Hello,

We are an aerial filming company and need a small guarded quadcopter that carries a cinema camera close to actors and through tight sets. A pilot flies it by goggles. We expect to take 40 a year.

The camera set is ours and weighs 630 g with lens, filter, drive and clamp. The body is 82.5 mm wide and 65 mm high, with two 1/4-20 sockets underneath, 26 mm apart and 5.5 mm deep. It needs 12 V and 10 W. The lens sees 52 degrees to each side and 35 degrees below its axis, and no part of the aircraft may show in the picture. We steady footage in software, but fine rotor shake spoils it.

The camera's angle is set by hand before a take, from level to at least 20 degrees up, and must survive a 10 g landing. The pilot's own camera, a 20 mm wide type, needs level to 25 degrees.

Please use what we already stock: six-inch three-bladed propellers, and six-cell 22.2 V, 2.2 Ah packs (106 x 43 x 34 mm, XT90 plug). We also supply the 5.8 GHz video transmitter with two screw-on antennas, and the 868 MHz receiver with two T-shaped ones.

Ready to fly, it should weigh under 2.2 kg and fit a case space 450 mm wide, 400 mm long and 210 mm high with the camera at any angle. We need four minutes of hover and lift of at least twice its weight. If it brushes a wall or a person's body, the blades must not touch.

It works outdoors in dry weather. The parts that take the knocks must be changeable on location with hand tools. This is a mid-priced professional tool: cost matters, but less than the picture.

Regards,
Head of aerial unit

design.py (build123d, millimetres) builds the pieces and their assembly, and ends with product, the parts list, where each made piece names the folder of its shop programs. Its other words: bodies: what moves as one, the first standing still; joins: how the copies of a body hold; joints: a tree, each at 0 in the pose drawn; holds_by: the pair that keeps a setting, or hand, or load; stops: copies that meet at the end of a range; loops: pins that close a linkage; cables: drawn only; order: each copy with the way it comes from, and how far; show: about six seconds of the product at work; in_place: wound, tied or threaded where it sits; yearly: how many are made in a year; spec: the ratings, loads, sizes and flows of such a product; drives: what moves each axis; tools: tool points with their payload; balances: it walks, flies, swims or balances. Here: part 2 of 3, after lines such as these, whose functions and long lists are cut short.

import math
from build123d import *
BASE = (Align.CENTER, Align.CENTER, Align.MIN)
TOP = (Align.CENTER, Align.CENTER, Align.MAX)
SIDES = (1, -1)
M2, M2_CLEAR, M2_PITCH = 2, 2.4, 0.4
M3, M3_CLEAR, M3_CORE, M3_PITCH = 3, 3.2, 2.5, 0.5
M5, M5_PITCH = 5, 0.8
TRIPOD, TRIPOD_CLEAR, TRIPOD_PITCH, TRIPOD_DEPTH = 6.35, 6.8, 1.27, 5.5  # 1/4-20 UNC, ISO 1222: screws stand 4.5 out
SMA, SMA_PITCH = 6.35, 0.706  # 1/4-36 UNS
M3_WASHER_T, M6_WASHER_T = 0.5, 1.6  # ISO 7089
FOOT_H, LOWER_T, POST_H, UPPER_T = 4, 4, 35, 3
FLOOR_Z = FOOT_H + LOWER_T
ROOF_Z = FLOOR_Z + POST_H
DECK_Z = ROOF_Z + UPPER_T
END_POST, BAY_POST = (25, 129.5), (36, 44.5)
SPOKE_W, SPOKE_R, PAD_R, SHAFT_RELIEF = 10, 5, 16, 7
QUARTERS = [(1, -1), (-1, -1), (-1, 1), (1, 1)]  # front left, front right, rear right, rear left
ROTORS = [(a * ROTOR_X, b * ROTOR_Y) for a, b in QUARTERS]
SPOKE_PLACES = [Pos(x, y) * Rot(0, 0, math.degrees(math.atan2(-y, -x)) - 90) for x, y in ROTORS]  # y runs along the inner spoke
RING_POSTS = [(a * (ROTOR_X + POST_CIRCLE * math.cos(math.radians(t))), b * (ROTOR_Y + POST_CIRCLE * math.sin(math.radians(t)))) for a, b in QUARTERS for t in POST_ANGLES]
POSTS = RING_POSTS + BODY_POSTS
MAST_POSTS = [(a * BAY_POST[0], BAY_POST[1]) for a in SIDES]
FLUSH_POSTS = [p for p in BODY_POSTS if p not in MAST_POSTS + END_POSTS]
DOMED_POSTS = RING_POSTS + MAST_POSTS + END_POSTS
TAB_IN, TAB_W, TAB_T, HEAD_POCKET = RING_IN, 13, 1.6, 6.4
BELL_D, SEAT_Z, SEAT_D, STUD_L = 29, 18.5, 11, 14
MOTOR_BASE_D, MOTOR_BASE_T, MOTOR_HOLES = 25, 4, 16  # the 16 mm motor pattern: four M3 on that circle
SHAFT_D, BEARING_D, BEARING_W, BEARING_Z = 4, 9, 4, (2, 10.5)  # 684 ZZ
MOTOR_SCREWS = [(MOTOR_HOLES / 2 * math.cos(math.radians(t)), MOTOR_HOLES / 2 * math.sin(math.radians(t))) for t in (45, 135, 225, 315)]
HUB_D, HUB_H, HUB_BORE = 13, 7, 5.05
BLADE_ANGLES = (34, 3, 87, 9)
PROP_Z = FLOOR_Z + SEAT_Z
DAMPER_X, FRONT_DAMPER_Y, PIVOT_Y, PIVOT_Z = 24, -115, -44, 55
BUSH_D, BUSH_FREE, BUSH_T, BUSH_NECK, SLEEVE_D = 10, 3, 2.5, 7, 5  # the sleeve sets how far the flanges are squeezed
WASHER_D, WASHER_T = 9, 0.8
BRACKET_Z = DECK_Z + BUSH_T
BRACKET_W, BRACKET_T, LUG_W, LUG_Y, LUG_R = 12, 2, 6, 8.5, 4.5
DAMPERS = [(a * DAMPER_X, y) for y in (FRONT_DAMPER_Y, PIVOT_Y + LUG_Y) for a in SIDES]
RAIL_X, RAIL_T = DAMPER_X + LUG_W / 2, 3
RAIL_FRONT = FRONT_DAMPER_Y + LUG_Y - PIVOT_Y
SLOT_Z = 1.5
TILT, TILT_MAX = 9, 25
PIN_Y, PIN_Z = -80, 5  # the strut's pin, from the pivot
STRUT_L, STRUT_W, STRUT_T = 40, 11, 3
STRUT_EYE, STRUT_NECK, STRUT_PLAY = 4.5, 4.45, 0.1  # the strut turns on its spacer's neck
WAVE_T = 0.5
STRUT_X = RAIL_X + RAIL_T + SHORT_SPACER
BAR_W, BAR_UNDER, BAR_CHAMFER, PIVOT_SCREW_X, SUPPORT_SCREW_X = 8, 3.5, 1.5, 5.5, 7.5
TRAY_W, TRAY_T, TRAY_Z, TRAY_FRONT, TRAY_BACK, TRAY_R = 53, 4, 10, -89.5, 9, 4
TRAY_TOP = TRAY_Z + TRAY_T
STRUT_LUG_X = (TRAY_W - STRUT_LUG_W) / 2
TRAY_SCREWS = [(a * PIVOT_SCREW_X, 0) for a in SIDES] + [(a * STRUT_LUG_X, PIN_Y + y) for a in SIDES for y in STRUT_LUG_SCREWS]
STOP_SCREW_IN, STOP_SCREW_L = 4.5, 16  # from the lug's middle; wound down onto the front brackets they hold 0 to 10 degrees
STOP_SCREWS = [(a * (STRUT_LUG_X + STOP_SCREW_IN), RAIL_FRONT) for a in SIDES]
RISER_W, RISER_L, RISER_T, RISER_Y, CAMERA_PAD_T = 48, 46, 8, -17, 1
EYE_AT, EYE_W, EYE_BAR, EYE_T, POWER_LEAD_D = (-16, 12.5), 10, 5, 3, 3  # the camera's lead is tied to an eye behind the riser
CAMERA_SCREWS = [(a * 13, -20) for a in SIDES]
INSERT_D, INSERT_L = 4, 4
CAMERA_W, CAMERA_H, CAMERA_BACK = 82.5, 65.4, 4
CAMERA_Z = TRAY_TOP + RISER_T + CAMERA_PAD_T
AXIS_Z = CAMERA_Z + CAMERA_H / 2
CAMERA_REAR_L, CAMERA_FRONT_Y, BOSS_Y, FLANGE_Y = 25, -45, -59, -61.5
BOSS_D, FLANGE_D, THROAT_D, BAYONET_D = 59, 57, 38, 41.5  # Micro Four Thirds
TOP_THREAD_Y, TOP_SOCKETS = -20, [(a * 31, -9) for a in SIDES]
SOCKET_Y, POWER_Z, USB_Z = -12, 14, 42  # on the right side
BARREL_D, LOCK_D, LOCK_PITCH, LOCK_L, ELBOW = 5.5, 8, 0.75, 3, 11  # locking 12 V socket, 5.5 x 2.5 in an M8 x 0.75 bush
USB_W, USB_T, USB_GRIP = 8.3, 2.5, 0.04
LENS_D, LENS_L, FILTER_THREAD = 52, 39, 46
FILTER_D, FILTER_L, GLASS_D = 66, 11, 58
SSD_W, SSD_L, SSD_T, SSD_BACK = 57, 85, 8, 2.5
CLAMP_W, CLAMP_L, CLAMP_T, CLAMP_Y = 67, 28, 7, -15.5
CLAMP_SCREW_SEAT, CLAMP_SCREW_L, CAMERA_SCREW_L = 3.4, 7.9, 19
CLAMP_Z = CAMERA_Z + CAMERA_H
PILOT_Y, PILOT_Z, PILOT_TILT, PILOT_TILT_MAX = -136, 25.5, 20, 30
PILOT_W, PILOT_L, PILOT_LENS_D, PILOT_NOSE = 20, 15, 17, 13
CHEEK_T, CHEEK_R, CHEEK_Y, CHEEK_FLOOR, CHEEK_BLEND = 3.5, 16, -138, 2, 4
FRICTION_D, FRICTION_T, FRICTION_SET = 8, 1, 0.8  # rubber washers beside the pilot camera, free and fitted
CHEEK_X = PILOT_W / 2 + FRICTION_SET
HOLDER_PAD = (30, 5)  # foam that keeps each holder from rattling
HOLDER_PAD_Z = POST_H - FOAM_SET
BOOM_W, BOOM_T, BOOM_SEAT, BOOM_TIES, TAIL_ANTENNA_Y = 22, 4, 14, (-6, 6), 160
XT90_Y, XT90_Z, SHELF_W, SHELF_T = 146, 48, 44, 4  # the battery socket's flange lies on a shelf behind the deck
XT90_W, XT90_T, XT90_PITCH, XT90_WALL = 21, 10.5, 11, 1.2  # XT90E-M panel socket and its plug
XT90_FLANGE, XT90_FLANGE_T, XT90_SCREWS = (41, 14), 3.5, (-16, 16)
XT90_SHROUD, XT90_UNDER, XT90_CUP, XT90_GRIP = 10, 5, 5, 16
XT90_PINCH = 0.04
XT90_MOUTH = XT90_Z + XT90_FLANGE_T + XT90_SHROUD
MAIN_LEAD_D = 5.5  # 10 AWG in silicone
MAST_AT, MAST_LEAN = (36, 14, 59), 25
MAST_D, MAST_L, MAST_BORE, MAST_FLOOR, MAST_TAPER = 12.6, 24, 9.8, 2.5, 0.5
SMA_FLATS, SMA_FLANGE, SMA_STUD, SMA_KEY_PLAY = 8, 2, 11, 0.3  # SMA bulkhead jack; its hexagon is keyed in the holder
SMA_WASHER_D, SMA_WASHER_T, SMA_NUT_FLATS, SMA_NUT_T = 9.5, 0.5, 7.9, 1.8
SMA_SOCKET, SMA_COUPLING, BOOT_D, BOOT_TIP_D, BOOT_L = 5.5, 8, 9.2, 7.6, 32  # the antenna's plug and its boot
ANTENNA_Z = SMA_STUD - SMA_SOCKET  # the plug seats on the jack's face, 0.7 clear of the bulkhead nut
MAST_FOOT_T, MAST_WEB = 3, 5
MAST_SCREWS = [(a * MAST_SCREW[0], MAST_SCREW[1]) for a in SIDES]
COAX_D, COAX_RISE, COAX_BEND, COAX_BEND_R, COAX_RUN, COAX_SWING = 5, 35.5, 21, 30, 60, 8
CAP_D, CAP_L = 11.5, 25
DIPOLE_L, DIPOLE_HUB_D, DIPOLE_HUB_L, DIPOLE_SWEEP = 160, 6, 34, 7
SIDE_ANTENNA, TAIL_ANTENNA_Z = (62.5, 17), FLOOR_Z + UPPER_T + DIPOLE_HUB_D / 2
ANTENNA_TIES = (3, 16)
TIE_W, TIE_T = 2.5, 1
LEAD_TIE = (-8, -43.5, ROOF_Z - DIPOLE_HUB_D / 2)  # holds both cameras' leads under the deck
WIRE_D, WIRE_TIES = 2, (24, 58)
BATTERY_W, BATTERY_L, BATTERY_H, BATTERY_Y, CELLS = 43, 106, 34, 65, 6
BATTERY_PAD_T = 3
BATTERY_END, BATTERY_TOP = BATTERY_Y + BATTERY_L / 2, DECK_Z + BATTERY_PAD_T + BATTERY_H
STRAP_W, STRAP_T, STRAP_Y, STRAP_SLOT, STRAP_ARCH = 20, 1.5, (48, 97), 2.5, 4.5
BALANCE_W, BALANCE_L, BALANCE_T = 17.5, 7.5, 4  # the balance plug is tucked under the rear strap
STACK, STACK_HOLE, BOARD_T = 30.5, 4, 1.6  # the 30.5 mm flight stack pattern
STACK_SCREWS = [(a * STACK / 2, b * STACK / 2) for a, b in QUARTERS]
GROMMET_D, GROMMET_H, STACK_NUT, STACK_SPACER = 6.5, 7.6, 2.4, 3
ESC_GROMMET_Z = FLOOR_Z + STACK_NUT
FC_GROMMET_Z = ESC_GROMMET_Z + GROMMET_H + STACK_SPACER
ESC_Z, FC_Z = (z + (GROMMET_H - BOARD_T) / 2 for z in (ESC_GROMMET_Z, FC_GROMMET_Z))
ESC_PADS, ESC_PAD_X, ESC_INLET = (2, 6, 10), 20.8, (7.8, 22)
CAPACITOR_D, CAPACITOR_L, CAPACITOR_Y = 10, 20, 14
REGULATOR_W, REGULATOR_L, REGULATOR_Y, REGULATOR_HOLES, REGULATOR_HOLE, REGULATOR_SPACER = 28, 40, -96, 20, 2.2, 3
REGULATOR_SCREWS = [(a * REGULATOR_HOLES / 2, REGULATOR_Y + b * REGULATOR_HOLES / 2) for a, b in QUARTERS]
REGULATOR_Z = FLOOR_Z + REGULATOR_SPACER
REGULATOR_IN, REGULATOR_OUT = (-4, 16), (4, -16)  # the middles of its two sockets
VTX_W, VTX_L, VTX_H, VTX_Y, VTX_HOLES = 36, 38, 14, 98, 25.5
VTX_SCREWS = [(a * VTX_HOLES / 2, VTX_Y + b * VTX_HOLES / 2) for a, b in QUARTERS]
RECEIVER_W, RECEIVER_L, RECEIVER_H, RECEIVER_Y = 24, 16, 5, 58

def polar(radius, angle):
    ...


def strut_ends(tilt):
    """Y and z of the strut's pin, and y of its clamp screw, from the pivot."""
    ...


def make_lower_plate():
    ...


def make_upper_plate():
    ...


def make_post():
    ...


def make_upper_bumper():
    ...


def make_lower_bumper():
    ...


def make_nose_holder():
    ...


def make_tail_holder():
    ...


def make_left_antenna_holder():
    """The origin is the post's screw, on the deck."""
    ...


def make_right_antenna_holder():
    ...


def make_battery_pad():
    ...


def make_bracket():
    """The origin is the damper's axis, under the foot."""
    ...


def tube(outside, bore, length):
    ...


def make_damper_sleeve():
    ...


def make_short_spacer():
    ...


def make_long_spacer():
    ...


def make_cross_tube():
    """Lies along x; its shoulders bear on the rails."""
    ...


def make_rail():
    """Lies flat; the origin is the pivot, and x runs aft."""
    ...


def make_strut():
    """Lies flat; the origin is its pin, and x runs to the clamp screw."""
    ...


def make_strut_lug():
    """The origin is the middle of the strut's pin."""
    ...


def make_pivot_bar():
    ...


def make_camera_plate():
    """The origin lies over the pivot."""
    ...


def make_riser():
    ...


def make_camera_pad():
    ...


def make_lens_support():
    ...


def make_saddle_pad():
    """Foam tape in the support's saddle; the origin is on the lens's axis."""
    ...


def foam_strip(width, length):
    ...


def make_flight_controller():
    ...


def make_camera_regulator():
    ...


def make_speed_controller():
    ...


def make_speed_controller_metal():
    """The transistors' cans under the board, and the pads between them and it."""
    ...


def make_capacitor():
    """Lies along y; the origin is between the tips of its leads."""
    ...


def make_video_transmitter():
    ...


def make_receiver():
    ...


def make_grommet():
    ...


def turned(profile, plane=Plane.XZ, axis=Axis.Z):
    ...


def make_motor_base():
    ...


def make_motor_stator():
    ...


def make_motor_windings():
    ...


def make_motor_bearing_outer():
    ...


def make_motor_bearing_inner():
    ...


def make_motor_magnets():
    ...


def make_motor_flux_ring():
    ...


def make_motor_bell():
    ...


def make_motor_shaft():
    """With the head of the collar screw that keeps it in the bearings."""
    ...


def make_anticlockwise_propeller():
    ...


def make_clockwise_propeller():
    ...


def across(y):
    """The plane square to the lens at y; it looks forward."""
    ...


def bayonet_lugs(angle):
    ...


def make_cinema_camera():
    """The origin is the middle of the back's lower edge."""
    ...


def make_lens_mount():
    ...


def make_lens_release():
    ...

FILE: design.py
def make_lens():
    """The origin is on the mount's face, and z looks forward."""
    r, flange = LENS_D / 2, BOSS_Y - FLANGE_Y
    barrel = turned([(0, -flange - 3), (THROAT_D / 2, -flange - 3), (THROAT_D / 2, 0), (r + 0.5, 0), (r + 0.5, 3), (r - 0.5, 4), (r - 0.5, 8), (r - 1.2, 8), (r - 1.2, 8.7), (r, 8.7), (r, 13),
                     (r - 0.8, 13), (r - 0.8, 13.7), (r, 13.7), (r, 31), (r - 1, 31), (r - 1, 32), (r + 0.6, 32), (r + 0.6, LENS_L), (FILTER_THREAD / 2, LENS_L), (FILTER_THREAD / 2, LENS_L - 4),
                     (16, LENS_L - 6), (0, LENS_L - 4)])
    lugs = bayonet_lugs(90)
    with BuildPart() as lens:
        add(barrel)
        with BuildSketch(Plane.XY.offset(-flange)):
            add(lugs)
        extrude(amount=-1.2)
    return lens.part


def make_filter_ring():
    """The origin is on the lens's front face."""
    r = FILTER_D / 2
    ring = turned([(FILTER_THREAD / 2 - 2.5, -3), (FILTER_THREAD / 2, -3), (FILTER_THREAD / 2, 0), (r - 4, 0), (r - 4, 2), (r - 0.5, 2), (r - 0.5, 6.5), (r - 1.2, 6.5), (r - 1.2, 7), (r, 7),
                   (r, FILTER_L - 0.6), (r - 0.6, FILTER_L), (GLASS_D / 2 + 1.5, FILTER_L), (GLASS_D / 2 + 1.5, FILTER_L - 1.5), (GLASS_D / 2, FILTER_L - 1.5), (GLASS_D / 2, 4), (FILTER_THREAD / 2 - 2.5, 1.5)])
    with BuildPart() as mount:
        add(ring)
        with Locations((0, 0, 2)):
            with PolarLocations(r - 0.5, 60):
                Box(1.2, 1.4, 4, align=BASE, mode=Mode.SUBTRACT)
    return mount.part


def make_filter_glass():
    with BuildPart() as glass:
        with Locations((0, 0, FILTER_L - 2)):
            Cylinder(GLASS_D / 2, 4, align=TOP)
    return glass.part


def make_ssd():
    """The origin is under the middle of its back."""
    with BuildPart() as ssd:
        with BuildSketch(Plane.XZ):
            with Locations((0, SSD_T / 2)):
                SlotOverall(SSD_W, SSD_T)
        extrude(amount=SSD_L)
        with BuildSketch(Plane.XZ.offset(SSD_L)):  # the sunk end cap
            with Locations((0, SSD_T / 2)):
                SlotOverall(SSD_W - 2, SSD_T - 2)
        extrude(amount=-0.6, mode=Mode.SUBTRACT)
        with BuildSketch(Plane.XZ):  # USB-C socket
            with Locations((0, SSD_T / 2)):
                SlotOverall(USB_W, USB_T)
        extrude(amount=6.5, mode=Mode.SUBTRACT)
    return ssd.part


def make_ssd_clamp():
    """The origin is under its screw."""
    half, top = CLAMP_W / 2, CLAMP_T + SSD_T + 1.4
    y, back = (v - CAMERA_BACK - TOP_THREAD_Y for v in (CLAMP_Y, SSD_BACK))
    with BuildPart() as clamp:
        with BuildSketch(Plane.XZ.offset(-y)):
            Polygon((-half + 2, 2), (-12, 2), (-12, 0), (12, 0), (12, 2), (half - 2, 2), (half, 8), (half, 10), (half - 3.5, top), (3.5 - half, top), (-half, 10), (-half, 8), align=None)
            with Locations((0, CLAMP_T + SSD_T / 2)):
                SlotOverall(SSD_W, SSD_T, mode=Mode.SUBTRACT)
                with Locations((0, SSD_T / 2)):
                    Rectangle(SSD_W - 4, SSD_T, mode=Mode.SUBTRACT)
        extrude(amount=CLAMP_L / 2, both=True)
        with Locations((0, y, 2)):  # shelf and thumb screws of the plug's clamp
            Box(30, back - y + 11, CLAMP_T - 2, align=(Align.CENTER, Align.MIN, Align.MIN))
        with Locations(*[(a * 11, back + 6, 2) for a in SIDES]):
            Cylinder(2.5, top - 6, align=BASE)
            with Locations((0, 0, top - 7)):
                Cylinder(4.8, 5, align=BASE)
                with PolarLocations(4.8, 10):
                    Cylinder(0.6, 5, align=BASE, mode=Mode.SUBTRACT)
        with Locations((0, 0, CLAMP_T)):
            CounterBoreHole(TRIPOD_CLEAR / 2, 6, CLAMP_T - CLAMP_SCREW_SEAT)
    return clamp.part


def make_usb_plug():
    """USB-C; the tongue points to -z."""
    with BuildPart() as plug:
        with BuildSketch():
            SlotOverall(USB_W + USB_GRIP, USB_T + USB_GRIP)
        extrude(amount=-6)
        with BuildSketch():
            RectangleRounded(11.5, 6, 2)
        extrude(amount=14)
    return plug.part


def make_power_plug():
    """Right-angle locking plug; the origin is on the camera's side, and the lead leaves along y."""
    pin, ring = BARREL_D / 2, LOCK_D / 2
    body = turned([(0, LOCK_L - 9.5), (pin, LOCK_L - 9.5), (pin, LOCK_L), (ring, LOCK_L), (ring, 0.5), (ring + 1.5, 0.5), (ring + 1.5, 6.5), (4.5, 6.5), (4.5, ELBOW + 3), (3.5, ELBOW + 4), (0, ELBOW + 4)])
    with BuildPart() as plug:
        add(body)
        with Locations(Plane((0, 0, ELBOW), z_dir=(0, 1, 0))):
            Cone(3.2, 2.4, ELBOW, align=BASE)
    return plug.part


def make_pilot_camera():
    """The origin is its pivot; it looks to -y."""
    with BuildPart() as camera:
        Box(PILOT_W, PILOT_L, PILOT_W)
        fillet(camera.edges().filter_by(Axis.X), 2)
        with BuildSketch(Plane.XZ):
            Circle(PILOT_LENS_D / 2)
        extrude(amount=PILOT_NOSE)
        chamfer(camera.edges().group_by(Axis.Y)[0], 0.8)
        with Locations(Plane.XZ.offset(PILOT_NOSE)):
            Hole(PILOT_LENS_D / 2 - 3, 1.5)
        with Locations(*[Plane((a * PILOT_W / 2, 0, 0), z_dir=(a, 0, 0)) for a in SIDES]):
            Hole(M2 / 2, 5)
    return camera.part


def make_pilot_lens():
    with BuildPart() as glass:
        with BuildSketch():
            with BuildLine():
                r = PILOT_LENS_D / 2 - 3
                Polyline((0, -PILOT_NOSE - 0.3), (0, 1.5 - PILOT_NOSE), (r, 1.5 - PILOT_NOSE), (r, 1 - PILOT_NOSE))
                TangentArc((0, -PILOT_NOSE - 0.3), (r, 1 - PILOT_NOSE), tangent=(1, 0))
            make_face()
        revolve(axis=Axis.Y)
    return glass.part


# ---------------------------------------------------------------- battery, antennas, ties

def make_battery():
    cell = BATTERY_H / CELLS
    with BuildPart() as battery:
        with BuildSketch(Plane.XZ):
            with Locations(*[(0, (k + 0.5) * cell) for k in range(CELLS)]):
                RectangleRounded(BATTERY_W, cell, 1.5)
        extrude(amount=BATTERY_L / 2 - 1, both=True)
    return battery.part


def make_battery_end():
    with BuildPart() as end:
        with BuildSketch(Plane.XZ):
            with Locations((0, BATTERY_H / 2)):
                RectangleRounded(BATTERY_W, BATTERY_H, 2)
        extrude(amount=0.5, both=True)
    return end.part


def make_balance_plug():
    """JST XH, seven poles; it lies flat on the pack."""
    with BuildPart() as plug:
        Box(BALANCE_W, BALANCE_L, BALANCE_T, align=BASE)
        fillet(plug.edges().filter_by(Axis.Y), 0.5)
    return plug.part


def make_strap():
    """Drawn shut round the deck, the pad and the battery; the origin is under the deck."""
    half, height = BATTERY_W / 2, UPPER_T + BATTERY_PAD_T + BATTERY_H
    with BuildSketch() as inside:
        with BuildLine():
            Polyline((-half, height), (-half, 0), (half, 0), (half, height))
            ThreePointArc((half, height), (0, height + STRAP_ARCH), (-half, height))
        make_face()
        fillet(inside.vertices(), 1)
    with BuildPart() as strap:
        with BuildSketch(Plane.XZ):
            add(offset(inside.sketch, 2 * STRAP_T, mode=Mode.PRIVATE))  # the end that is laid back on the hooks
            with Locations((0, height - 8)):
                Rectangle(2 * BATTERY_W, BATTERY_H, align=(Align.CENTER, Align.MIN), mode=Mode.INTERSECT)
            add(offset(inside.sketch, STRAP_T, mode=Mode.PRIVATE))
            with Locations((-half - STRAP_T, height - 10)):  # buckle
                RectangleRounded(5, 9, 1.5)
            add(inside.sketch, mode=Mode.SUBTRACT)
        extrude(amount=STRAP_W / 2, both=True)
    return strap.part


def make_xt90_socket():
    """The half with the pins and the shroud; its flange bears on z = 0, and it mates toward +z."""
    with BuildPart() as socket:
        with BuildSketch():
            SlotOverall(*XT90_FLANGE)
            with Locations(*[(x, 0) for x in XT90_SCREWS]):
                Circle(M3_CLEAR / 2, mode=Mode.SUBTRACT)
        extrude(amount=XT90_FLANGE_T)
        with BuildSketch(Plane.XY.offset(-XT90_UNDER)):
            RectangleRounded(XT90_W, XT90_T, 1.5)
        extrude(amount=XT90_UNDER + XT90_FLANGE_T + XT90_SHROUD)
        with Locations((0, 0, XT90_FLANGE_T)):
            Box(XT90_W - 2 * XT90_WALL, XT90_T - 2 * XT90_WALL, XT90_SHROUD, align=BASE, mode=Mode.SUBTRACT)
        with Locations(*[(a * XT90_PITCH / 2, 0, -XT90_UNDER) for a in SIDES]):
            Cylinder(3, XT90_CUP, align=TOP)
    return socket.part


def make_xt90_plug():
    """With a right-angle cap: the leads leave toward +x."""
    with BuildPart() as plug:
        with BuildSketch():
            RectangleRounded(XT90_W, XT90_T, 1.5)
        extrude(amount=XT90_GRIP)
        fillet(plug.edges().group_by(Axis.Z)[-1], 1)
        Box(*(v - 2 * XT90_WALL + XT90_PINCH for v in (XT90_W, XT90_T)), XT90_SHROUD, align=TOP)
    return plug.part


def make_sma_jack():
    """Right-angle bulkhead jack; its flange bears on z = 0."""
    with BuildPart() as jack:
        with BuildSketch():
            RegularPolygon(SMA_FLATS / 2, 6, major_radius=False)
        extrude(amount=-SMA_FLANGE)
        Box(6, 6, 10, align=TOP)
        Cylinder(SMA / 2, SMA_STUD, align=BASE)
        with Locations((0, -3, -7)):
            Cylinder(1.6, 6, rotation=(90, 0, 0))
    return jack.part


def mast_path():
    with BuildLine(Plane.XZ) as path:
        Line((0, 0), (0, COAX_RISE))
        bend = JernArc((0, COAX_RISE), (0, 1), COAX_BEND_R, -COAX_BEND)
        PolarLine(bend @ 1, COAX_RUN, 90 - COAX_BEND)
    return path.wire()


def make_video_antenna():
    """The origin is the mouth of its SMA nut."""
    path = mast_path()
    boot = turned([(0, SMA_COUPLING), (BOOT_D / 2, SMA_COUPLING), (BOOT_D / 2, MAST_L - ANTENNA_Z), (BOOT_TIP_D / 2, BOOT_L), (0, BOOT_L)])
    with BuildPart() as antenna:
        with BuildSketch():
            Circle(COAX_D / 2)
        sweep(path=path)
        with BuildSketch():
            RegularPolygon(SMA_FLATS / 2, 6, major_radius=False)
        extrude(amount=SMA_COUPLING)
        add(boot)
        Cylinder(SMA / 2, SMA_SOCKET, align=BASE, mode=Mode.SUBTRACT)
    return antenna.part


def make_antenna_cap():
    r = CAP_D / 2
    return turned([(0, 0), (COAX_D / 2, 0), (COAX_D / 2, -6), (COAX_D / 2 + 0.4, -6), (3.6, -1), (r - 0.8, 0), (r, CAP_L - 5), (r - 0.3, CAP_L - 5), (r - 0.3, CAP_L - 4.5), (r, CAP_L - 4.5), (r, CAP_L - 1.2), (r - 1.2, CAP_L), (0, CAP_L)])


def make_control_antenna():
    """A dipole along x, whose arms bow toward +y."""
    arm = (DIPOLE_L - DIPOLE_HUB_L) / 2
    with BuildPart() as antenna:
        Cylinder(DIPOLE_HUB_D / 2, DIPOLE_HUB_L, rotation=(0, 90, 0))
        chamfer(antenna.edges().filter_by(GeomType.CIRCLE), 1)
        with Locations(*[Plane((a * (DIPOLE_HUB_L / 2 - 1), 0, 0), z_dir=(*polar(1, 90 - a * (90 - DIPOLE_SWEEP)), 0)) for a in SIDES]):
            Cylinder(1.1, arm, align=BASE)
            with Locations((0, 0, arm + 1)):
                Cylinder(1.7, 9, align=TOP)
    return antenna.part


def cable_tie(inside, head):
    """A 2.5 mm tie drawn round that outline, in the plane XZ."""
    with BuildPart() as tie:
        with BuildSketch(Plane.XZ):
            add(offset(inside, TIE_T, mode=Mode.PRIVATE))
            add(inside, mode=Mode.SUBTRACT)
        extrude(amount=TIE_W / 2, both=True)
        with Locations(head):
            Box(3.6, 4.7, 4)
    return tie.part


def make_wire_tie():
    with BuildSketch() as inside:
        Polygon((-SPOKE_W / 2, -LOWER_T), (SPOKE_W / 2, -LOWER_T), (SPOKE_W / 2, 0.4), (1.5 * WIRE_D, WIRE_D + 0.2), (-1.5 * WIRE_D, WIRE_D + 0.2), (-SPOKE_W / 2, 0.4), align=None)
    return cable_tie(inside.sketch, (SPOKE_W / 2 + 1.9, 0, -LOWER_T / 2))


def make_antenna_tie():
    with BuildSketch() as inside:
        Circle(DIPOLE_HUB_D / 2)
        Rectangle(DIPOLE_HUB_D, DIPOLE_HUB_D / 2 + UPPER_T, align=(Align.CENTER, Align.MAX))
    return cable_tie(inside.sketch, (DIPOLE_HUB_D / 2 + 1.9, 0, 0))


def make_camera_lead_tie():
    """Round the lead and the bar of the riser's eye; the origin is on the bar's top."""
    with BuildSketch() as inside:
        Polygon((-EYE_BAR / 2, -EYE_T), (EYE_BAR / 2, -EYE_T), (EYE_BAR / 2, 0), (POWER_LEAD_D / 3, POWER_LEAD_D), (-POWER_LEAD_D / 3, POWER_LEAD_D), (-EYE_BAR / 2, 0), align=None)
    return cable_tie(inside.sketch, (EYE_BAR / 2 + 1.9, 0, -EYE_T / 2))


# ---------------------------------------------------------------- fasteners

def make_gel_bush():
    return turned([(SLEEVE_D / 2, -UPPER_T / 2), (BUSH_NECK / 2, -UPPER_T / 2), (BUSH_NECK / 2, 0), (BUSH_D / 2, 0), (BUSH_D / 2, BUSH_FREE), (SLEEVE_D / 2, BUSH_FREE)])


def button_screw(length, d=M3, head=5.7, high=1.65, key=2):
    with BuildPart() as screw:
        with BuildSketch(Plane.XZ):
            with BuildLine():
                Polyline((0.24 * head, high), (0, high), (0, -length), (d / 2 - 0.3, -length), (d / 2, 0.3 - length), (d / 2, 0), (head / 2, 0), (head / 2, 0.25))
                RadiusArc((0.24 * head, high), (head / 2, 0.25), 0.6 * head)
            make_face()
        revolve(axis=Axis.Z)
        with BuildSketch(Plane.XY.offset(high)):
            RegularPolygon(key / 2, 6, major_radius=False)
        extrude(amount=-0.65 * high, mode=Mode.SUBTRACT)
    return screw.part


def countersunk_screw(length):
    blank = turned([(0, 0), (3.35, 0), (M3 / 2, -1.85), (M3 / 2, 0.3 - length), (M3 / 2 - 0.3, -length), (0, -length)])
    with BuildPart() as screw:
        add(blank)
        with BuildSketch():
            RegularPolygon(1, 6, major_radius=False)
        extrude(amount=-1.2, mode=Mode.SUBTRACT)
    return screw.part


def set_screw(length):
    blank = turned([(0, 0), (M3 / 2 - 0.3, 0), (M3 / 2, -0.3), (M3 / 2, 0.3 - length), (M3 / 2 - 0.3, -length), (0, -length)])
    with BuildPart() as screw:
        add(blank)
        with BuildSketch():
            RegularPolygon(0.75, 6, major_radius=False)
        extrude(amount=-1.5, mode=Mode.SUBTRACT)
    return screw.part


def tripod_screw(length):
    return button_screw(length, TRIPOD, 11.1, 3.35, 4)


def cap_screw(length):
    with BuildPart() as screw:
        Cylinder(1.9, M2, align=BASE)
        Cylinder(M2 / 2, length, align=TOP)
        with BuildSketch(Plane.XY.offset(M2)):
            RegularPolygon(0.75, 6, major_radius=False)
        extrude(amount=-1, mode=Mode.SUBTRACT)
    return screw.part


def nut(d, flats, high, collar=0):
    with BuildPart() as body:
        with BuildSketch():
            RegularPolygon(flats / 2, 6, major_radius=False)
        extrude(amount=high)
        if collar:
            Cylinder(0.47 * flats, collar, align=BASE)
            fillet(body.edges().group_by(Axis.Z)[-1], 0.1 * flats)
        Hole(d / 2)
    return body.part


def make_insert():
    with BuildPart() as insert:
        Cylinder(INSERT_D / 2, INSERT_L, align=TOP)
        Hole(M3 / 2)
    return insert.part


# ---------------------------------------------------------------- places

FLIP = Rot(180, 0, 0)
TILTED = Pos(0, PIVOT_Y, PIVOT_Z) * Rot(-TILT, 0, 0)
CAMERA = TILTED * Pos(0, CAMERA_BACK, CAMERA_Z)
LENS = CAMERA * across(FLANGE_Y).location
CLAMP = CAMERA * Pos(0, TOP_THREAD_Y, CAMERA_H)
SSD = TILTED * Pos(0, SSD_BACK, CLAMP_Z + CLAMP_T)
PILOT = Pos(0, PILOT_Y, PILOT_Z) * Rot(-PILOT_TILT, 0, 0)
PIN_AT = (PIVOT_Y + strut_ends(TILT)[0], PIVOT_Z + strut_ends(TILT)[1])
SLIDER_AT = (PIVOT_Y + strut_ends(TILT)[2], PIVOT_Z + SLOT_Z)
STRUT_ANGLE = math.degrees(math.atan2(SLIDER_AT[1] - PIN_AT[1], SLIDER_AT[0] - PIN_AT[0]))
MOTORS = [Pos(0, 0, FLOOR_Z) * spoke for spoke in SPOKE_PLACES]  # the leads leave toward the middle
RINGS = [Pos(x, y) * Rot(0, 0, angle) for (x, y), angle in zip(ROTORS, (270, 180, 90, 0))]
PROPS = [Pos(x, y, PROP_Z) * Rot(0, 0, angle) for (x, y), angle in zip(ROTORS, BLADE_ANGLES)]
MASTS = [Pos(a * MAST_AT[0], *MAST_AT[1:]) * Rot(0, a * MAST_LEAN, 0) for a in SIDES]
ANTENNAS = [mast * Pos(0, 0, ANTENNA_Z) * Rot(0, 0, angle) for mast, angle in zip(MASTS, (-COAX_SWING, 180 + COAX_SWING))]
USB_PLUGS = [SSD * Pos(0, 0, SSD_T / 2) * Rot(-90, 0, 0), CAMERA * Pos(-CAMERA_W / 2, SOCKET_Y, USB_Z) * Rot(0, -90, 90)]
POWER_PLUG = CAMERA * Pos(-CAMERA_W / 2, SOCKET_Y, POWER_Z) * Rot(0, -90, 0)
EYE = TILTED * Pos(*EYE_AT, TRAY_TOP + RISER_T)


def outward(side, x, y, z):
    """A place on that side whose z points away from the middle."""
    return Pos(side * x, y, z) * Rot(0, side * 90, 0)


def upright(x, y, z, angle=0):
    """A flat piece stood on edge, its x running aft."""
    return Plane.YZ.offset(x).location * Pos(y, z) * Rot(0, 0, angle)


if __name__ == "__main__":
    post, upper_bumper, lower_bumper = make_post(), make_upper_bumper(), make_lower_bumper()
    screw8, screw10, screw14, screw16, screw30 = (button_screw(length) for length in (8, 10, 14, 16, 30))
    small6, small8, small12 = (cap_screw(length) for length in (6, 8, 12))
    lock_nut, plain_nut, prop_nut, small_nut = nut(M3, 5.5, 2.4, 4), nut(M3, 5.5, STACK_NUT), nut(M5, 8, 4.7, 6.2), nut(M2, 4, 1.6)
    base, stator, windings, magnets, flux_ring, bell, shaft = make_motor_base(), make_motor_stator(), make_motor_windings(), make_motor_magnets(), make_motor_flux_ring(), make_motor_bell(), make_motor_shaft()
    outer_ring, inner_ring = make_motor_bearing_outer(), make_motor_bearing_inner()
    anticlockwise, clockwise = make_anticlockwise_propeller(), make_clockwise_propeller()
    bush, sleeve, washer, bracket = make_gel_bush(), make_damper_sleeve(), tube(WASHER_D, M3_CLEAR, WASHER_T), make_bracket()
    rail, strut, short_spacer, long_spacer, insert = make_rail(), make_strut(), make_short_spacer(), make_long_spacer(), make_insert()
    grommet, stack_spacer, board_spacer = make_grommet(), tube(6, M3_CLEAR, STACK_SPACER), tube(4, REGULATOR_HOLE, REGULATOR_SPACER)
    camera_screw, usb_plug, strap, battery_end = tripod_screw(CAMERA_SCREW_L), make_usb_plug(), make_strap(), make_battery_end()
    jack, antenna, cap, dipole, wire_tie, antenna_tie = make_sma_jack(), make_video_antenna(), make_antenna_cap(), make_control_antenna(), make_wire_tie(), make_antenna_tie()
    friction_washer = tube(FRICTION_D, 2.2, FRICTION_T)
    clamp_washer, camera_washer, holder_pad = tube(7, M3_CLEAR, M3_WASHER_T), tube(12, 6.4, M6_WASHER_T), foam_strip(*HOLDER_PAD)
    jack_washer, jack_nut = tube(SMA_WASHER_D, 6.4, SMA_WASHER_T), nut(SMA, SMA_NUT_FLATS, SMA_NUT_T)
    mast_end = Pos(mast_path() @ 1) * Rot(0, COAX_BEND, 0)
    flush_screw, stop_screw, strut_lug, wave, small_wave = countersunk_screw(10), set_screw(STOP_SCREW_L), make_strut_lug(), tube(7, M3_CLEAR, WAVE_T), tube(5, 2.2, WAVE_T)
    assembly = Compound(children=[
        Pos(0, 0, FOOT_H) * make_lower_plate(),  # Lower plate-1
        Pos(0, 0, ROOF_Z) * make_upper_plate(),  # Upper plate-1
        *[Pos(x, y, FLOOR_Z) * post for x, y in POSTS],  # Post
        *[ring * lower_bumper for ring in RINGS],  # Lower bumper
        *[ring * Pos(0, 0, DECK_Z) * upper_bumper for ring in RINGS],  # Upper bumper
        *[Pos(x, y, FOOT_H - TAB_T * ((x, y) in RING_POSTS)) * FLIP * screw10 for x, y in POSTS],  # Lower post screw
        *[Pos(x, y, DECK_Z + MAST_FOOT_T * ((x, y) in MAST_POSTS) + TAB_T * ((x, y) in RING_POSTS)) * screw10 for x, y in DOMED_POSTS],  # Upper post screw
        *[Pos(x, y, DECK_Z - 0.05) * flush_screw for x, y in FLUSH_POSTS],  # Deck screw
        *[motor * base for motor in MOTORS],  # Motor base
        *[motor * stator for motor in MOTORS],  # Motor stator
        *[motor * windings for motor in MOTORS],  # Motor windings
        *[motor * Pos(0, 0, z) * outer_ring for motor in MOTORS for z in BEARING_Z],  # Motor bearing outer ring
        *[motor * Pos(0, 0, z) * inner_ring for motor in MOTORS for z in BEARING_Z],  # Motor bearing inner ring
        *[motor * shaft for motor in MOTORS],  # Motor shaft
        *[motor * bell for motor in MOTORS],  # Motor bell
        *[motor * flux_ring for motor in MOTORS],  # Motor flux ring
        *[motor * magnets for motor in MOTORS],  # Motor magnets
        *[motor * Pos(x, y, -LOWER_T) * FLIP * washer for motor in MOTORS for x, y in MOTOR_SCREWS],  # Motor washer
        *[motor * Pos(x, y, -LOWER_T - WASHER_T) * FLIP * screw8 for motor in MOTORS for x, y in MOTOR_SCREWS],  # Motor screw
        *[place * anticlockwise for place in PROPS[0::2]],  # Anticlockwise propeller
        *[place * clockwise for place in PROPS[1::2]],  # Clockwise propeller
        *[place * Pos(0, 0, HUB_H) * prop_nut for place in PROPS],  # Propeller nut
        *[motor * Pos(0, y) * wire_tie for motor in MOTORS for y in WIRE_TIES],  # Wire tie
        *[Pos(x, y, FOOT_H) * FLIP * screw30 for x, y in STACK_SCREWS],  # Stack screw
        *[Pos(x, y, FLOOR_Z) * plain_nut for x, y in STACK_SCREWS],  # Stack nut
        *[Pos(x, y, z) * grommet for z in (ESC_GROMMET_Z, FC_GROMMET_Z) for x, y in STACK_SCREWS],  # Grommet
        *[Pos(x, y, FC_GROMMET_Z - STACK_SPACER) * stack_spacer for x, y in STACK_SCREWS],  # Stack spacer
        *[Pos(x, y, FC_GROMMET_Z + GROMMET_H) * lock_nut for x, y in STACK_SCREWS],  # Stack lock nut
        Pos(0, 0, ESC_Z) * make_speed_controller(),  # Speed controller-1
        Pos(0, 0, ESC_Z) * make_speed_controller_metal(),  # Speed controller transistors-1
        Pos(0, ESC_INLET[1], ESC_Z + BOARD_T + 0.3) * make_capacitor(),  # Capacitor-1
        Pos(0, ESC_INLET[1] + CAPACITOR_Y, FLOOR_Z) * foam_strip(8, CAPACITOR_L - 4),  # Capacitor pad-1
        Pos(0, 0, FC_Z) * make_flight_controller(),  # Flight controller-1
        Pos(0, REGULATOR_Y, REGULATOR_Z) * make_camera_regulator(),  # Camera regulator-1
        *[Pos(x, y, FLOOR_Z) * board_spacer for x, y in REGULATOR_SCREWS],  # Regulator spacer
        *[Pos(x, y, FOOT_H) * FLIP * small12 for x, y in REGULATOR_SCREWS],  # Regulator screw
        *[Pos(x, y, REGULATOR_Z + BOARD_T) * small_nut for x, y in REGULATOR_SCREWS],  # Regulator nut
        Pos(0, VTX_Y, FLOOR_Z) * make_video_transmitter(),  # Video transmitter-1
        *[Pos(x, y, FOOT_H) * FLIP * small8 for x, y in VTX_SCREWS],  # Transmitter screw
        Pos(0, RECEIVER_Y, FLOOR_Z) * make_receiver(),  # Receiver-1
        Pos(0, -END_POST[1], FLOOR_Z) * make_nose_holder(),  # Nose holder-1
        Pos(0, -END_POST[1], FLOOR_Z + HOLDER_PAD_Z) * holder_pad,  # Nose pad-1
        PILOT * make_pilot_camera(),  # Pilot camera-1
        PILOT * make_pilot_lens(),  # Pilot camera lens-1
        *[outward(a, PILOT_W / 2, PILOT_Y, PILOT_Z) * friction_washer for a in SIDES],  # Pilot friction washer
        *[outward(a, CHEEK_X + CHEEK_FLOOR, PILOT_Y, PILOT_Z) * small_wave for a in SIDES],  # Pilot wave washer
        *[outward(a, CHEEK_X + CHEEK_FLOOR + WAVE_T, PILOT_Y, PILOT_Z) * small6 for a in SIDES],  # Pilot camera screw
        Pos(0, END_POST[1], FLOOR_Z) * make_tail_holder(),  # Tail holder-1
        Pos(0, END_POST[1], FLOOR_Z + HOLDER_PAD_Z) * holder_pad,  # Tail pad-1
        Pos(0, XT90_Y, XT90_Z) * make_xt90_socket(),  # XT90 socket-1
        *[Pos(x, XT90_Y, XT90_Z) * insert for x in XT90_SCREWS],  # Socket insert
        *[Pos(x, XT90_Y, XT90_Z + XT90_FLANGE_T) * screw8 for x in XT90_SCREWS],  # Socket screw
        Pos(0, XT90_Y, XT90_MOUTH) * make_xt90_plug(),  # Battery plug-1
        Pos(0, TAIL_ANTENNA_Y, TAIL_ANTENNA_Z) * dipole,  # Control antenna-1
        Pos(*SIDE_ANTENNA, DECK_Z + DIPOLE_HUB_D / 2) * Rot(0, 0, 90) * Rot(30, 0, 0) * dipole,  # Control antenna-2
        *[Pos(SIDE_ANTENNA[0], y, DECK_Z + DIPOLE_HUB_D / 2) * antenna_tie for y in ANTENNA_TIES],  # Antenna tie
        *[Pos(x, TAIL_ANTENNA_Y, TAIL_ANTENNA_Z) * Rot(0, 0, 90) * antenna_tie for x in BOOM_TIES],  # Tail tie
        Pos(*LEAD_TIE) * Rot(0, 180, 0) * antenna_tie,  # Lead tie-1
        Pos(*MAST_POSTS[0], DECK_Z) * make_left_antenna_holder(),  # Left antenna holder-1
        Pos(*MAST_POSTS[1], DECK_Z) * make_right_antenna_holder(),  # Right antenna holder-1
        *[Pos(x, y, ROOF_Z) * FLIP * screw8 for x, y in MAST_SCREWS],  # Mast screw
        *[Pos(x, y, DECK_Z) * FLIP * insert for x, y in MAST_SCREWS],  # Mast insert
        *[mast * jack for mast in MASTS],  # SMA jack
        *[mast * Pos(0, 0, MAST_FLOOR) * jack_washer for mast in MASTS],  # SMA lock washer
        *[mast * Pos(0, 0, MAST_FLOOR + SMA_WASHER_T) * jack_nut for mast in MASTS],  # SMA nut
        *[place * antenna for place in ANTENNAS],  # Video antenna
        *[place * mast_end * cap for place in ANTENNAS],  # Video antenna cap
        Pos(0, BATTERY_Y, DECK_Z) * make_battery_pad(),  # Battery pad-1
        Pos(0, BATTERY_Y, DECK_Z + BATTERY_PAD_T) * make_battery(),  # Battery-1
        Pos(0, BATTERY_Y - BATTERY_L / 2 + 0.5, DECK_Z + BATTERY_PAD_T) * battery_end,  # Battery front end-1
        Pos(0, BATTERY_END - 0.5, DECK_Z + BATTERY_PAD_T) * battery_end,  # Battery rear end-1
        Pos(0, STRAP_Y[1], BATTERY_TOP) * make_balance_plug(),  # Balance plug-1
        *[Pos(0, y, ROOF_Z) * Rot(0, 0, angle) * strap for y, angle in zip(STRAP_Y, (180, 0))],  # Battery strap
        *[Pos(x, y, DECK_Z) * bush for x, y in DAMPERS],  # Upper gel bush
        *[Pos(x, y, ROOF_Z) * FLIP * bush for x, y in DAMPERS],  # Lower gel bush
        *[Pos(x, y, ROOF_Z - BUSH_T) * sleeve for x, y in DAMPERS],  # Damper sleeve
        *[Pos(x, y, ROOF_Z - BUSH_T) * FLIP * washer for x, y in DAMPERS],  # Damper washer
        *[Pos(x, y, ROOF_Z - BUSH_T - WASHER_T) * FLIP * lock_nut for x, y in DAMPERS],  # Damper nut
        *[Pos(x, y, BRACKET_Z + BRACKET_T) * screw16 for x, y in DAMPERS],  # Damper screw
        *[Pos(x, y, BRACKET_Z) * Rot(0, 0, 180 * (y > PIVOT_Y)) * bracket for x, y in DAMPERS],  # Bracket
        *[upright(x, PIVOT_Y, PIVOT_Z) * rail for x in (RAIL_X, -RAIL_X - RAIL_T)],  # Rail
        *[outward(a, RAIL_X + RAIL_T, PIVOT_Y + RAIL_FRONT, PIVOT_Z) * screw14 for a in SIDES],  # Rail screw
        *[outward(a, RAIL_X - LUG_W, PIVOT_Y + RAIL_FRONT, PIVOT_Z) * FLIP * lock_nut for a in SIDES],  # Rail nut
        *[outward(a, RAIL_X + RAIL_T, PIVOT_Y, PIVOT_Z) * wave for a in SIDES],  # Pivot wave washer
        *[outward(a, RAIL_X + RAIL_T + WAVE_T, PIVOT_Y, PIVOT_Z) * screw16 for a in SIDES],  # Pivot screw
        *[upright(x, *PIN_AT, STRUT_ANGLE) * strut for x in (STRUT_X, -STRUT_X - STRUT_T)],  # Strut
        *[outward(a, TRAY_W / 2, *PIN_AT) * long_spacer for a in SIDES],  # Long spacer
        *[outward(a, RAIL_X + RAIL_T, *SLIDER_AT) * short_spacer for a in SIDES],  # Short spacer

        *[outward(a, STRUT_X + STRUT_T + STRUT_PLAY, *PIN_AT) * screw16 for a in SIDES],  # Strut screw
        *[outward(a, STRUT_X + STRUT_T, *SLIDER_AT) * clamp_washer for a in SIDES],  # Clamp washer
        *[outward(a, STRUT_X + STRUT_T + M3_WASHER_T, *SLIDER_AT) * screw14 for a in SIDES],  # Clamp screw
        Pos(0, *SLIDER_AT) * make_cross_tube(),  # Cross tube-1
        TILTED * make_pivot_bar(),  # Pivot bar-1
        *[TILTED * Pos(a * STRUT_LUG_X, PIN_Y, PIN_Z) * strut_lug for a in SIDES],  # Strut lug
        TILTED * Pos(0, 0, TRAY_Z) * make_camera_plate(),  # Camera plate-1
        *[TILTED * Pos(x, y, TRAY_TOP - 0.05) * flush_screw for x, y in TRAY_SCREWS],  # Camera plate screw
        *[TILTED * Pos(x, y, LUG_R + 0.1 + STOP_SCREW_L) * stop_screw for x, y in STOP_SCREWS],  # Stop screw
        *[TILTED * Pos(a * SUPPORT_SCREW_X, PIN_Y, TRAY_Z) * FLIP * screw8 for a in SIDES],  # Lens support screw
        TILTED * Pos(0, PIN_Y, TRAY_TOP) * make_lens_support(),  # Lens support-1
        TILTED * Pos(0, PIN_Y, AXIS_Z) * make_saddle_pad(),  # Saddle pad-1
        *[TILTED * Pos(a * SUPPORT_SCREW_X, PIN_Y, TRAY_TOP) * FLIP * insert for a in SIDES],  # Insert
        TILTED * Pos(0, 0, TRAY_TOP) * make_riser(),  # Riser-1
        TILTED * Pos(0, 0, TRAY_TOP + RISER_T) * make_camera_pad(),  # Camera pad-1
        *[TILTED * Pos(x, y, TRAY_Z) * FLIP * camera_washer for x, y in CAMERA_SCREWS],  # Camera washer
        *[TILTED * Pos(x, y, TRAY_Z - M6_WASHER_T) * FLIP * camera_screw for x, y in CAMERA_SCREWS],  # Camera screw
        CAMERA * make_cinema_camera(),  # Cinema camera-1
        CAMERA * make_lens_mount(),  # Lens mount-1
        CAMERA * make_lens_release(),  # Lens release-1
        LENS * make_lens(),  # Lens-1
        LENS * Pos(0, 0, LENS_L) * make_filter_ring(),  # Filter ring-1
        LENS * Pos(0, 0, LENS_L) * make_filter_glass(),  # Filter glass-1
        CLAMP * make_ssd_clamp(),  # SSD clamp-1
        CLAMP * Pos(0, 0, CLAMP_SCREW_SEAT) * tripod_screw(CLAMP_SCREW_L),  # SSD clamp screw-1
        SSD * make_ssd(),  # SSD-1
        *[place * usb_plug for place in USB_PLUGS],  # USB plug
        POWER_PLUG * make_power_plug(),  # Power plug-1
        EYE * Rot(0, 0, 90) * make_camera_lead_tie(),  # Camera lead tie-1
    ])


# ---------------------------------------------------------------- product

def copies(name, *numbers):
    return [f"{name}-{n}" for n in numbers]


def every(name, count):
    return copies(name, *range(1, count + 1))


def at(place, *point):
    return [round(v, 2) for v in (place * Pos(*point)).position]


def way(place, *direction):
    return [round(v, 4) for v in (place * Pos(*direction)).position - place.position]


def made(folder, material, finish, threads=()):
    return {"folder": folder, "material": material, "finish": finish, **({"threads": list(threads)} if threads else {})}


def bought(name, material, finish, grams, *threads, **more):
    return {"bought": name, "material": material, "finish": finish, "grams": grams, **({"threads": list(threads)} if threads else {}), **more}


def thread(male, d, pitch, start, end):
    return {"male": male, "d": d, "pitch": pitch, "from": list(start), "to": list(end)}


def lead(d, finish, *points):
    """A cable through points, each (x, y, z) on the frame or (body, (x, y, z)); it runs at each toward its neighbours."""
    spots = [p if isinstance(p[0], str) else ("frame", p) for p in points]
    places = [Vector(p) for _, p in spots]
    runs = [(b - a).normalized() for a, b in zip(places, places[1:])]
    ways = [(a + b).normalized() for a, b in zip(runs[:1] + runs, runs + runs[-1:])]
    return {"d": d, "finish": finish, "through": [[body, [round(v, 2) for v in p], [round(v, 3) for v in w]] for (body, _), p, w in zip(spots, places, ways)]}


def ribbon(colours, *points, across=None):
    """Thin wires side by side at the plugs' 1.0 pitch; they lie level, or along across."""
    middle = [(Vector(p), Vector(across or Vector(w).cross(Vector(UP)).normalized())) for _, p, w in lead(0, None, *points)["through"]]
    return [lead(0.8, colour, *(tuple(p + side * (k - (len(colours) - 1) / 2)) for p, side in middle)) for k, colour in enumerate(colours)]


CARBON = "phenolic laminate"
TPU = "PA12"
CARBON_LOOK, TPU_LOOK, BLACK_STEEL = "#38393b plastic", "#2c2f36 plastic", "blackened steel"
MOTOR = "brushless outrunner motor 2307, 1750 KV, 35 A, shaft 5, sensorless"
CINEMA_CAMERA = "Blackmagic Micro Studio Camera 4K G2, 12 V 10 W"
PILOT_CAMERA = "digital FPV camera, 20 mm"
ESC = "4-in-1 speed controller 9 to 30 V, 4 x 75 A, 30.5 mm pattern"
BATTERY = "lithium polymer battery 6S 22.2 V 2.2 Ah 95C with XT90 plug and balance lead"
VIDEO_ANTENNA = "5.8 GHz antenna LHCP, SMA, 150 mm"
FILTER = "variable ND filter 58 mm on an M46 step-up ring"
GEL_BUSH = "soft silicone gel damper bush 10 x 4.5, Shore A 20, 25 N/mm"
ROTOR_NAMES = ["front left rotor", "front right rotor", "rear right rotor", "rear left rotor"]
PROPELLERS = ["Anticlockwise propeller-1", "Clockwise propeller-1", "Anticlockwise propeller-2", "Clockwise propeller-2"]
BLACK, RED, GREY = "black rubber", "#c8242c rubber", "#b8b8b8 plastic"
ESC_TOP, FC_TOP, REGULATOR_TOP = (z + BOARD_T for z in (ESC_Z, FC_Z, REGULATOR_Z))
VTX_FRONT, VTX_SOCKET_Z = VTX_Y - VTX_L / 2, FLOOR_Z + 8
UP, DOWN, LEFT, RIGHT, AFT = [0, 0, 1], [0, 0, -1], [1, 0, 0], [-1, 0, 0], [0, 1, 0]
TRAY_UP, TRAY_DOWN, TRAY_AHEAD, TRAY_AFT = way(TILTED, 0, 0, 1), way(TILTED, 0, 0, -1), way(TILTED, 0, -1, 0), way(TILTED, 0, 1, 0)


def turning(k):
    return [*(f"Motor {n}-{k}" for n in ("shaft", "bell", "flux ring", "magnets")), *copies("Motor bearing inner ring", 2 * k - 1, 2 * k)]


def standing(k):
    return [*(f"Motor {n}-{k}" for n in ("base", "stator", "windings")), *copies("Motor bearing outer ring", 2 * k - 1, 2 * k)]


def put(names, side, travel, **more):
    return {"put": [names] if isinstance(names, str) else names, "from": side, "travel": travel, **more}


def each_side(name, travel):
    return [put(f"{name}-1", LEFT, travel), put(f"{name}-2", RIGHT, travel)]


def strut_set(k):
    """A strut goes on with its spacers and washer already threaded on its two screws."""
    outside, inside = (LEFT, RIGHT) if k == 1 else (RIGHT, LEFT)
    return [{"group": f"strut {k}", "steps": [{"put": [f"Strut-{k}"]}, put(f"Long spacer-{k}", inside, 10), put(f"Strut screw-{k}", outside, 20),
                                              put(f"Clamp washer-{k}", outside, 5), put(f"Clamp screw-{k}", outside, 20), put(f"Short spacer-{k}", inside, 15)]},
            put(f"@strut {k}", outside, 20)]


def pivot_set(k):
    outside, inside = (LEFT, RIGHT) if k == 1 else (RIGHT, LEFT)
    return [{"group": f"pivot {k}", "steps": [{"put": [f"Pivot screw-{k}"]}, put(f"Pivot wave washer-{k}", inside, 20)]}, put(f"@pivot {k}", outside, 20)]


def motor_wire(k, phase):
    a, b = QUARTERS[k]
    offset, pad = (phase - 1) * WIRE_D * a * b, ESC_PADS[phase]
    on_spoke = [at(MOTORS[k], offset, y, z) for y, z in ((10.4, MOTOR_BASE_T), (13.5, 2.4), (18, 1.3), (WIRE_TIES[0], 1.1), (WIRE_TIES[1], 1.1), (84, 1.6))]
    return lead(WIRE_D, BLACK, *on_spoke, (a * (35 - 2 * phase), b * (pad + 9 + phase), 13.5), (a * (27 - phase / 2), b * (pad + 1.5), ESC_TOP + 1.1), (a * ESC_PAD_X, b * pad, ESC_TOP + 1))


def pack_lead(a, colour):
    """From the side of the battery's plug round and down to the pack's end."""
    radius, turn, fall = (XT90_Y - BATTERY_END) / 2 + 0.5, 160, 18
    z = XT90_MOUTH + XT90_GRIP / 2 + 1 + a * (MAIN_LEAD_D + 1) / 2
    return lead(MAIN_LEAD_D, colour, *((XT90_W / 2 + s, XT90_Y - radius + c, z - fall * t / turn) for t in range(0, turn + 1, 20) for c, s in [polar(radius, t)]))


def main_lead(a, colour):
    """From the speed controller's pad to the XT90's solder cup."""
    x, cup = a * ESC_INLET[0], a * XT90_PITCH / 2
    return lead(MAIN_LEAD_D, colour, (x, ESC_INLET[1], ESC_TOP + MAIN_LEAD_D / 2), (x, 44, 19), (x, 72, 25.2), (x, 104, 25.6), (cup, 122, 25), (cup, 132, 26.2), (cup, 140.5, 30.8), (cup, XT90_Y, XT90_Z - XT90_UNDER - XT90_CUP))


def regulator_lead(a, colour):
    x, pin, y = a * ESC_INLET[0], REGULATOR_IN[0] + a, REGULATOR_Y + REGULATOR_IN[1]
    return lead(1.4, colour, (x, ESC_INLET[1] - 3, ESC_TOP + 0.7), (x, 8, 18), (x, -20, 19), (x, -34, 22), (pin, y + 7, 25), (pin, y, 19), (pin, y, REGULATOR_TOP + 0.7))


def pigtail(k):
    """From an SMA jack through the deck to the video transmitter."""
    a = SIDES[k]
    return lead(2, "#b08a70 plastic", at(MASTS[k], 0, -6, -7), (a * 35.5, 1, 52.6), (a * 39.5, -7, 50.5), (a * 41.5, -10.5, 44.5), (a * 39, -7.5, 38), (a * 29, 5, 35), (a * 24, 30, 31), (a * 19, 58, 20), (a * 14.5, 71, VTX_SOCKET_Z + 0.3),
                (a * 14, VTX_FRONT - 2, VTX_SOCKET_Z))


product = {
    "name": "Guarded cinema camera quadcopter",
    "yearly": 40,
    "pieces": {
        "Lower plate": made("lower_plate", CARBON, CARBON_LOOK),
        "Upper plate": made("upper_plate", CARBON, CARBON_LOOK),
        "Rail": made("rail", CARBON, CARBON_LOOK),
        "Strut": made("strut", CARBON, CARBON_LOOK),
        "Camera plate": made("camera_plate", CARBON, CARBON_LOOK),
        "Post": made("post", "aluminium 6061-T6", "black anodised"),
        "Cross tube": made("cross_tube", "aluminium 6061-T6", "black anodised"),
        "Damper sleeve": made("damper_sleeve", "aluminium 6061-T6", "aluminium"),
        "Short spacer": made("short_spacer", "aluminium 6061-T6", "aluminium"),
        "Long spacer": made("long_spacer", "aluminium 6061-T6", "aluminium"),
        "Bracket": made("bracket", "aluminium 6061-T6", "aluminium"),
        "Strut lug": made("strut_lug", "aluminium 6061-T6", "aluminium"),
        "Pivot bar": made("pivot_bar", "aluminium 6061-T6", "aluminium"),
        "Upper bumper": made("upper_bumper", TPU, TPU_LOOK),
        "Lower bumper": made("lower_bumper", TPU, TPU_LOOK),
        "Nose holder": made("nose_holder", TPU, TPU_LOOK),
        "Tail holder": made("tail_holder", TPU, TPU_LOOK),
        "Left antenna holder": made("left_antenna_holder", TPU, TPU_LOOK),
        "Right antenna holder": made("right_antenna_holder", TPU, TPU_LOOK),
        "Riser": made("riser", "PA12", "black plastic"),
        "Lens support": made("lens_support", "PA12", "black plastic"),
        "Battery pad": made("battery_pad", "rubber EPDM", "black rubber"),
        "Camera pad": made("camera_pad", "rubber EPDM", "black rubber"),
        "Flight controller": made("flight_controller", "FR4", "black plastic"),
        "Camera regulator": made("camera_regulator", "FR4", "black plastic"),
        "Motor base": bought(MOTOR, "aluminium 7075", "black anodised", 4, *(thread(False, M3, M3_PITCH, (x, y, 0), (x, y, MOTOR_BASE_T)) for x, y in MOTOR_SCREWS)),
        "Motor stator": bought(MOTOR, "silicon steel", "dark grey paint", 8.5),
        "Motor windings": bought(MOTOR, "copper", "copper", 6.5),
        "Motor bearing outer ring": bought(MOTOR, "bearing steel", "steel", 0.7),
        "Motor bearing inner ring": bought(MOTOR, "bearing steel", "steel", 0.3),
        "Motor shaft": bought(MOTOR, "titanium", "steel", 2.3, thread(True, M5, M5_PITCH, (0, 0, SEAT_Z + HUB_H - 1), (0, 0, SEAT_Z + STUD_L))),
        "Motor bell": bought(MOTOR, "aluminium 7075", "aluminium", 2.5),
        "Motor flux ring": bought(MOTOR, "steel", "#33302e paint", 6),
        "Motor magnets": bought(MOTOR, "neodymium", "nickel", 5.5),
        "Anticlockwise propeller": bought("propeller 6 x 4 inch, three blades, CCW", "PC", "#f07818 plastic", 5.5),
        "Clockwise propeller": bought("propeller 6 x 4 inch, three blades, CW", "PC", "#f07818 plastic", 5.5),
        "Propeller nut": {"bought": "ISO7040 M5", "finish": BLACK_STEEL},
        "Speed controller": bought(ESC, "FR4", "black plastic", 12),
        "Speed controller transistors": bought(ESC, "copper", "steel", 6.6),
        "Capacitor": bought("electrolytic capacitor 680 uF 35 V, low ESR, 10 x 20", "aluminium", "black plastic", 2.5),
        "Video transmitter": bought("digital video transmitter 5.8 GHz, 7.4 to 26.4 V 8 W", "aluminium", "black anodised", 36, *(thread(False, M2, M2_PITCH, (x, y - VTX_Y, 0), (x, y - VTX_Y, 5)) for x, y in VTX_SCREWS)),
        "Receiver": bought("868 MHz diversity receiver 5 V, sleeved", "FR4", "#2a4f8f plastic", 3),
        "Pilot camera": bought(PILOT_CAMERA, "aluminium", "#55575a plastic", 7, *(thread(False, M2, M2_PITCH, (a * PILOT_W / 2, 0, 0), (a * (PILOT_W / 2 - 5), 0, 0)) for a in SIDES)),
        "Pilot camera lens": bought(PILOT_CAMERA, "glass", "#15181a plastic", 1),
        "XT90 socket": bought("XT90E-M panel connector, male, 90 A, 180 A for 10 s", "PA6", "#303030 plastic", 10),
        "Battery": bought(BATTERY, "lithium polymer", "#dcd8dc plastic", 352),
        **{name: bought(BATTERY, "PVC", "#6a7085 plastic", 2) for name in ("Battery front end", "Battery rear end")},
        "Balance plug": bought(BATTERY, "PA6", "#e8e4e0 plastic", 1),
        "Battery plug": bought("XT90 connector, female, 90 A, 180 A for 10 s, with right-angle cap, on the battery's leads", "PA6", "#d8323c plastic", 9),
        "Battery strap": bought("hook and loop battery strap 20 x 250", "fabric", "#2a2a2c plastic", 6, flexible=True),
        "Control antenna": bought("868 MHz T dipole antenna, 160 mm", "TPU", "black plastic", 3.5),
        "SMA jack": bought("SMA right-angle bulkhead jack on RG316 pigtail", "brass", "gold", 4, thread(True, SMA, SMA_PITCH, (0, 0, 0), (0, 0, SMA_STUD))),
        "SMA lock washer": bought("toothed lock washer 6.4 x 9.5 x 0.5, for SMA", "phosphor bronze", "black nickel", 0.15),
        "SMA nut": bought("thin panel nut 1/4-36, hexagon 7.9, 1.8 thick, brass", "brass", "black nickel", 0.39, thread(False, SMA, SMA_PITCH, (0, 0, 0), (0, 0, SMA_NUT_T))),
        "Video antenna": bought(VIDEO_ANTENNA, "coaxial cable", "#3b3a37 plastic", 9, thread(False, SMA, SMA_PITCH, (0, 0, 0), (0, 0, SMA_SOCKET))),
        "Video antenna cap": bought(VIDEO_ANTENNA, "ASA", "#6d727d plastic", 2),
        "Cinema camera": bought(CINEMA_CAMERA, "magnesium alloy", "#28282a paint", 286, thread(False, TRIPOD, TRIPOD_PITCH, (0, TOP_THREAD_Y, CAMERA_H), (0, TOP_THREAD_Y, CAMERA_H - TRIPOD_DEPTH)),
                                *(thread(False, TRIPOD, TRIPOD_PITCH, (x, y - CAMERA_BACK, 0), (x, y - CAMERA_BACK, TRIPOD_DEPTH)) for x, y in CAMERA_SCREWS),
                                thread(True, LOCK_D, LOCK_PITCH, (-CAMERA_W / 2, SOCKET_Y, POWER_Z), (-CAMERA_W / 2 - LOCK_L, SOCKET_Y, POWER_Z))),
        "Lens mount": bought(CINEMA_CAMERA, "stainless steel", "stainless steel", 13),
        "Lens release": bought(CINEMA_CAMERA, "aluminium", "aluminium", 1),
        "Lens": bought("7.5 mm f/2 lens, Micro Four Thirds, lightweight", "aluminium and glass", "#242424 paint", 150, thread(False, FILTER_THREAD, 0.75, (0, 0, LENS_L), (0, 0, LENS_L - 4))),
        "Filter ring": bought(FILTER, "aluminium", "black anodised", 18, thread(True, FILTER_THREAD, 0.75, (0, 0, 0), (0, 0, -3))),
        "Filter glass": bought(FILTER, "glass", "#5e3a4e plastic", 16),
        "SSD": bought("Samsung T7 portable SSD", "aluminium", "#6c6a6c paint", 58),
        "SSD clamp": bought("SmallRig clamp for the T7 SSD", "aluminium", "black anodised", 38),
        "USB plug": bought("USB-C plug, moulded on its lead", "PVC", "black plastic", 2),
        "Power plug": bought("locking DC plug 5.5 x 2.5, right-angle, with screw ring, moulded on its lead", "PVC", "black plastic", 5, thread(False, LOCK_D, LOCK_PITCH, (0, 0, 0.5), (0, 0, LOCK_L))),
        **{name: bought("cable tie 2.5 x 100, nylon, 80 N", "pa66", "black plastic", 0.2, flexible=True) for name in ("Wire tie", "Antenna tie", "Tail tie", "Lead tie", "Camera lead tie")},
        **{name: bought("self-adhesive EPDM foam tape 3 mm, cut to length", "foam", "black rubber", 0.1) for name in ("Saddle pad", "Nose pad", "Tail pad", "Capacitor pad")},
        "Pilot friction washer": bought("EPDM rubber washer 8 x 2.2 x 1", "rubber EPDM", "black rubber", 0.06),
        "Grommet": bought("silicone flight stack grommet M3, for a 4 mm hole", "silicone", "#2f5fd0 rubber", 0.2),
        **{name: bought(GEL_BUSH, "silicone gel", "#b9bcc2 rubber", 0.2) for name in ("Upper gel bush", "Lower gel bush")},
        **{name: bought("large or penny washer ISO7093 M3, 9 x 0.8, zinc steel", "steel", "zinc steel", 0.35) for name in ("Damper washer", "Motor washer")},
        "Stack spacer": bought("round spacer M3 x 3, bore 3.2, outside 6, nylon", "pa66", "black plastic", 0.1),
        "Regulator spacer": bought("round spacer M2 x 3, bore 2.2, outside 4, nylon", "pa66", "black plastic", 0.05),
        "Camera screw": bought("button head screw 1/4-20 UNC x 3/4, with nylon locking patch", "stainless steel", "stainless steel", 5, thread(True, TRIPOD, TRIPOD_PITCH, (0, 0, 0), (0, 0, -CAMERA_SCREW_L))),
        "Camera washer": {"bought": "ISO7089 M6"},
        "SSD clamp screw": bought("button head screw 1/4-20 UNC x 5/16, with nylon locking patch", "stainless steel", "stainless steel", 3, thread(True, TRIPOD, TRIPOD_PITCH, (0, 0, 0), (0, 0, -CLAMP_SCREW_L))),
        **{name: {"bought": "INSERT M3x4"} for name in ("Insert", "Mast insert", "Socket insert")},
        "Pivot wave washer": {"bought": "DIN137 M3"},
        "Pilot wave washer": {"bought": "DIN137 M2", "finish": BLACK_STEEL},
        "Clamp washer": {"bought": "ISO7089 M3", "finish": "stainless steel"},
        "Clamp screw": {"bought": "ISO7380 M3x14 with nylon patch", "finish": "stainless steel"},
        "Pivot screw": {"bought": "ISO7380 M3x16 with nylon patch", "finish": "stainless steel"},
        # Every screw that has no lock nut, patch or wave washer goes in with medium thread lock.
        # Those in the posts' upper ends take the weak grade, so that they let go first and the posts stay fast.
        "Motor screw": {"bought": "ISO7380 M3x8", "finish": BLACK_STEEL},  # its washer keeps the tip 1.3 under the windings
        **{name: {"bought": "ISO7380 M3x8", "finish": BLACK_STEEL} for name in ("Lens support screw", "Mast screw", "Socket screw")},
        **{name: {"bought": "ISO7380 M3x10", "finish": BLACK_STEEL} for name in ("Lower post screw", "Upper post screw")},
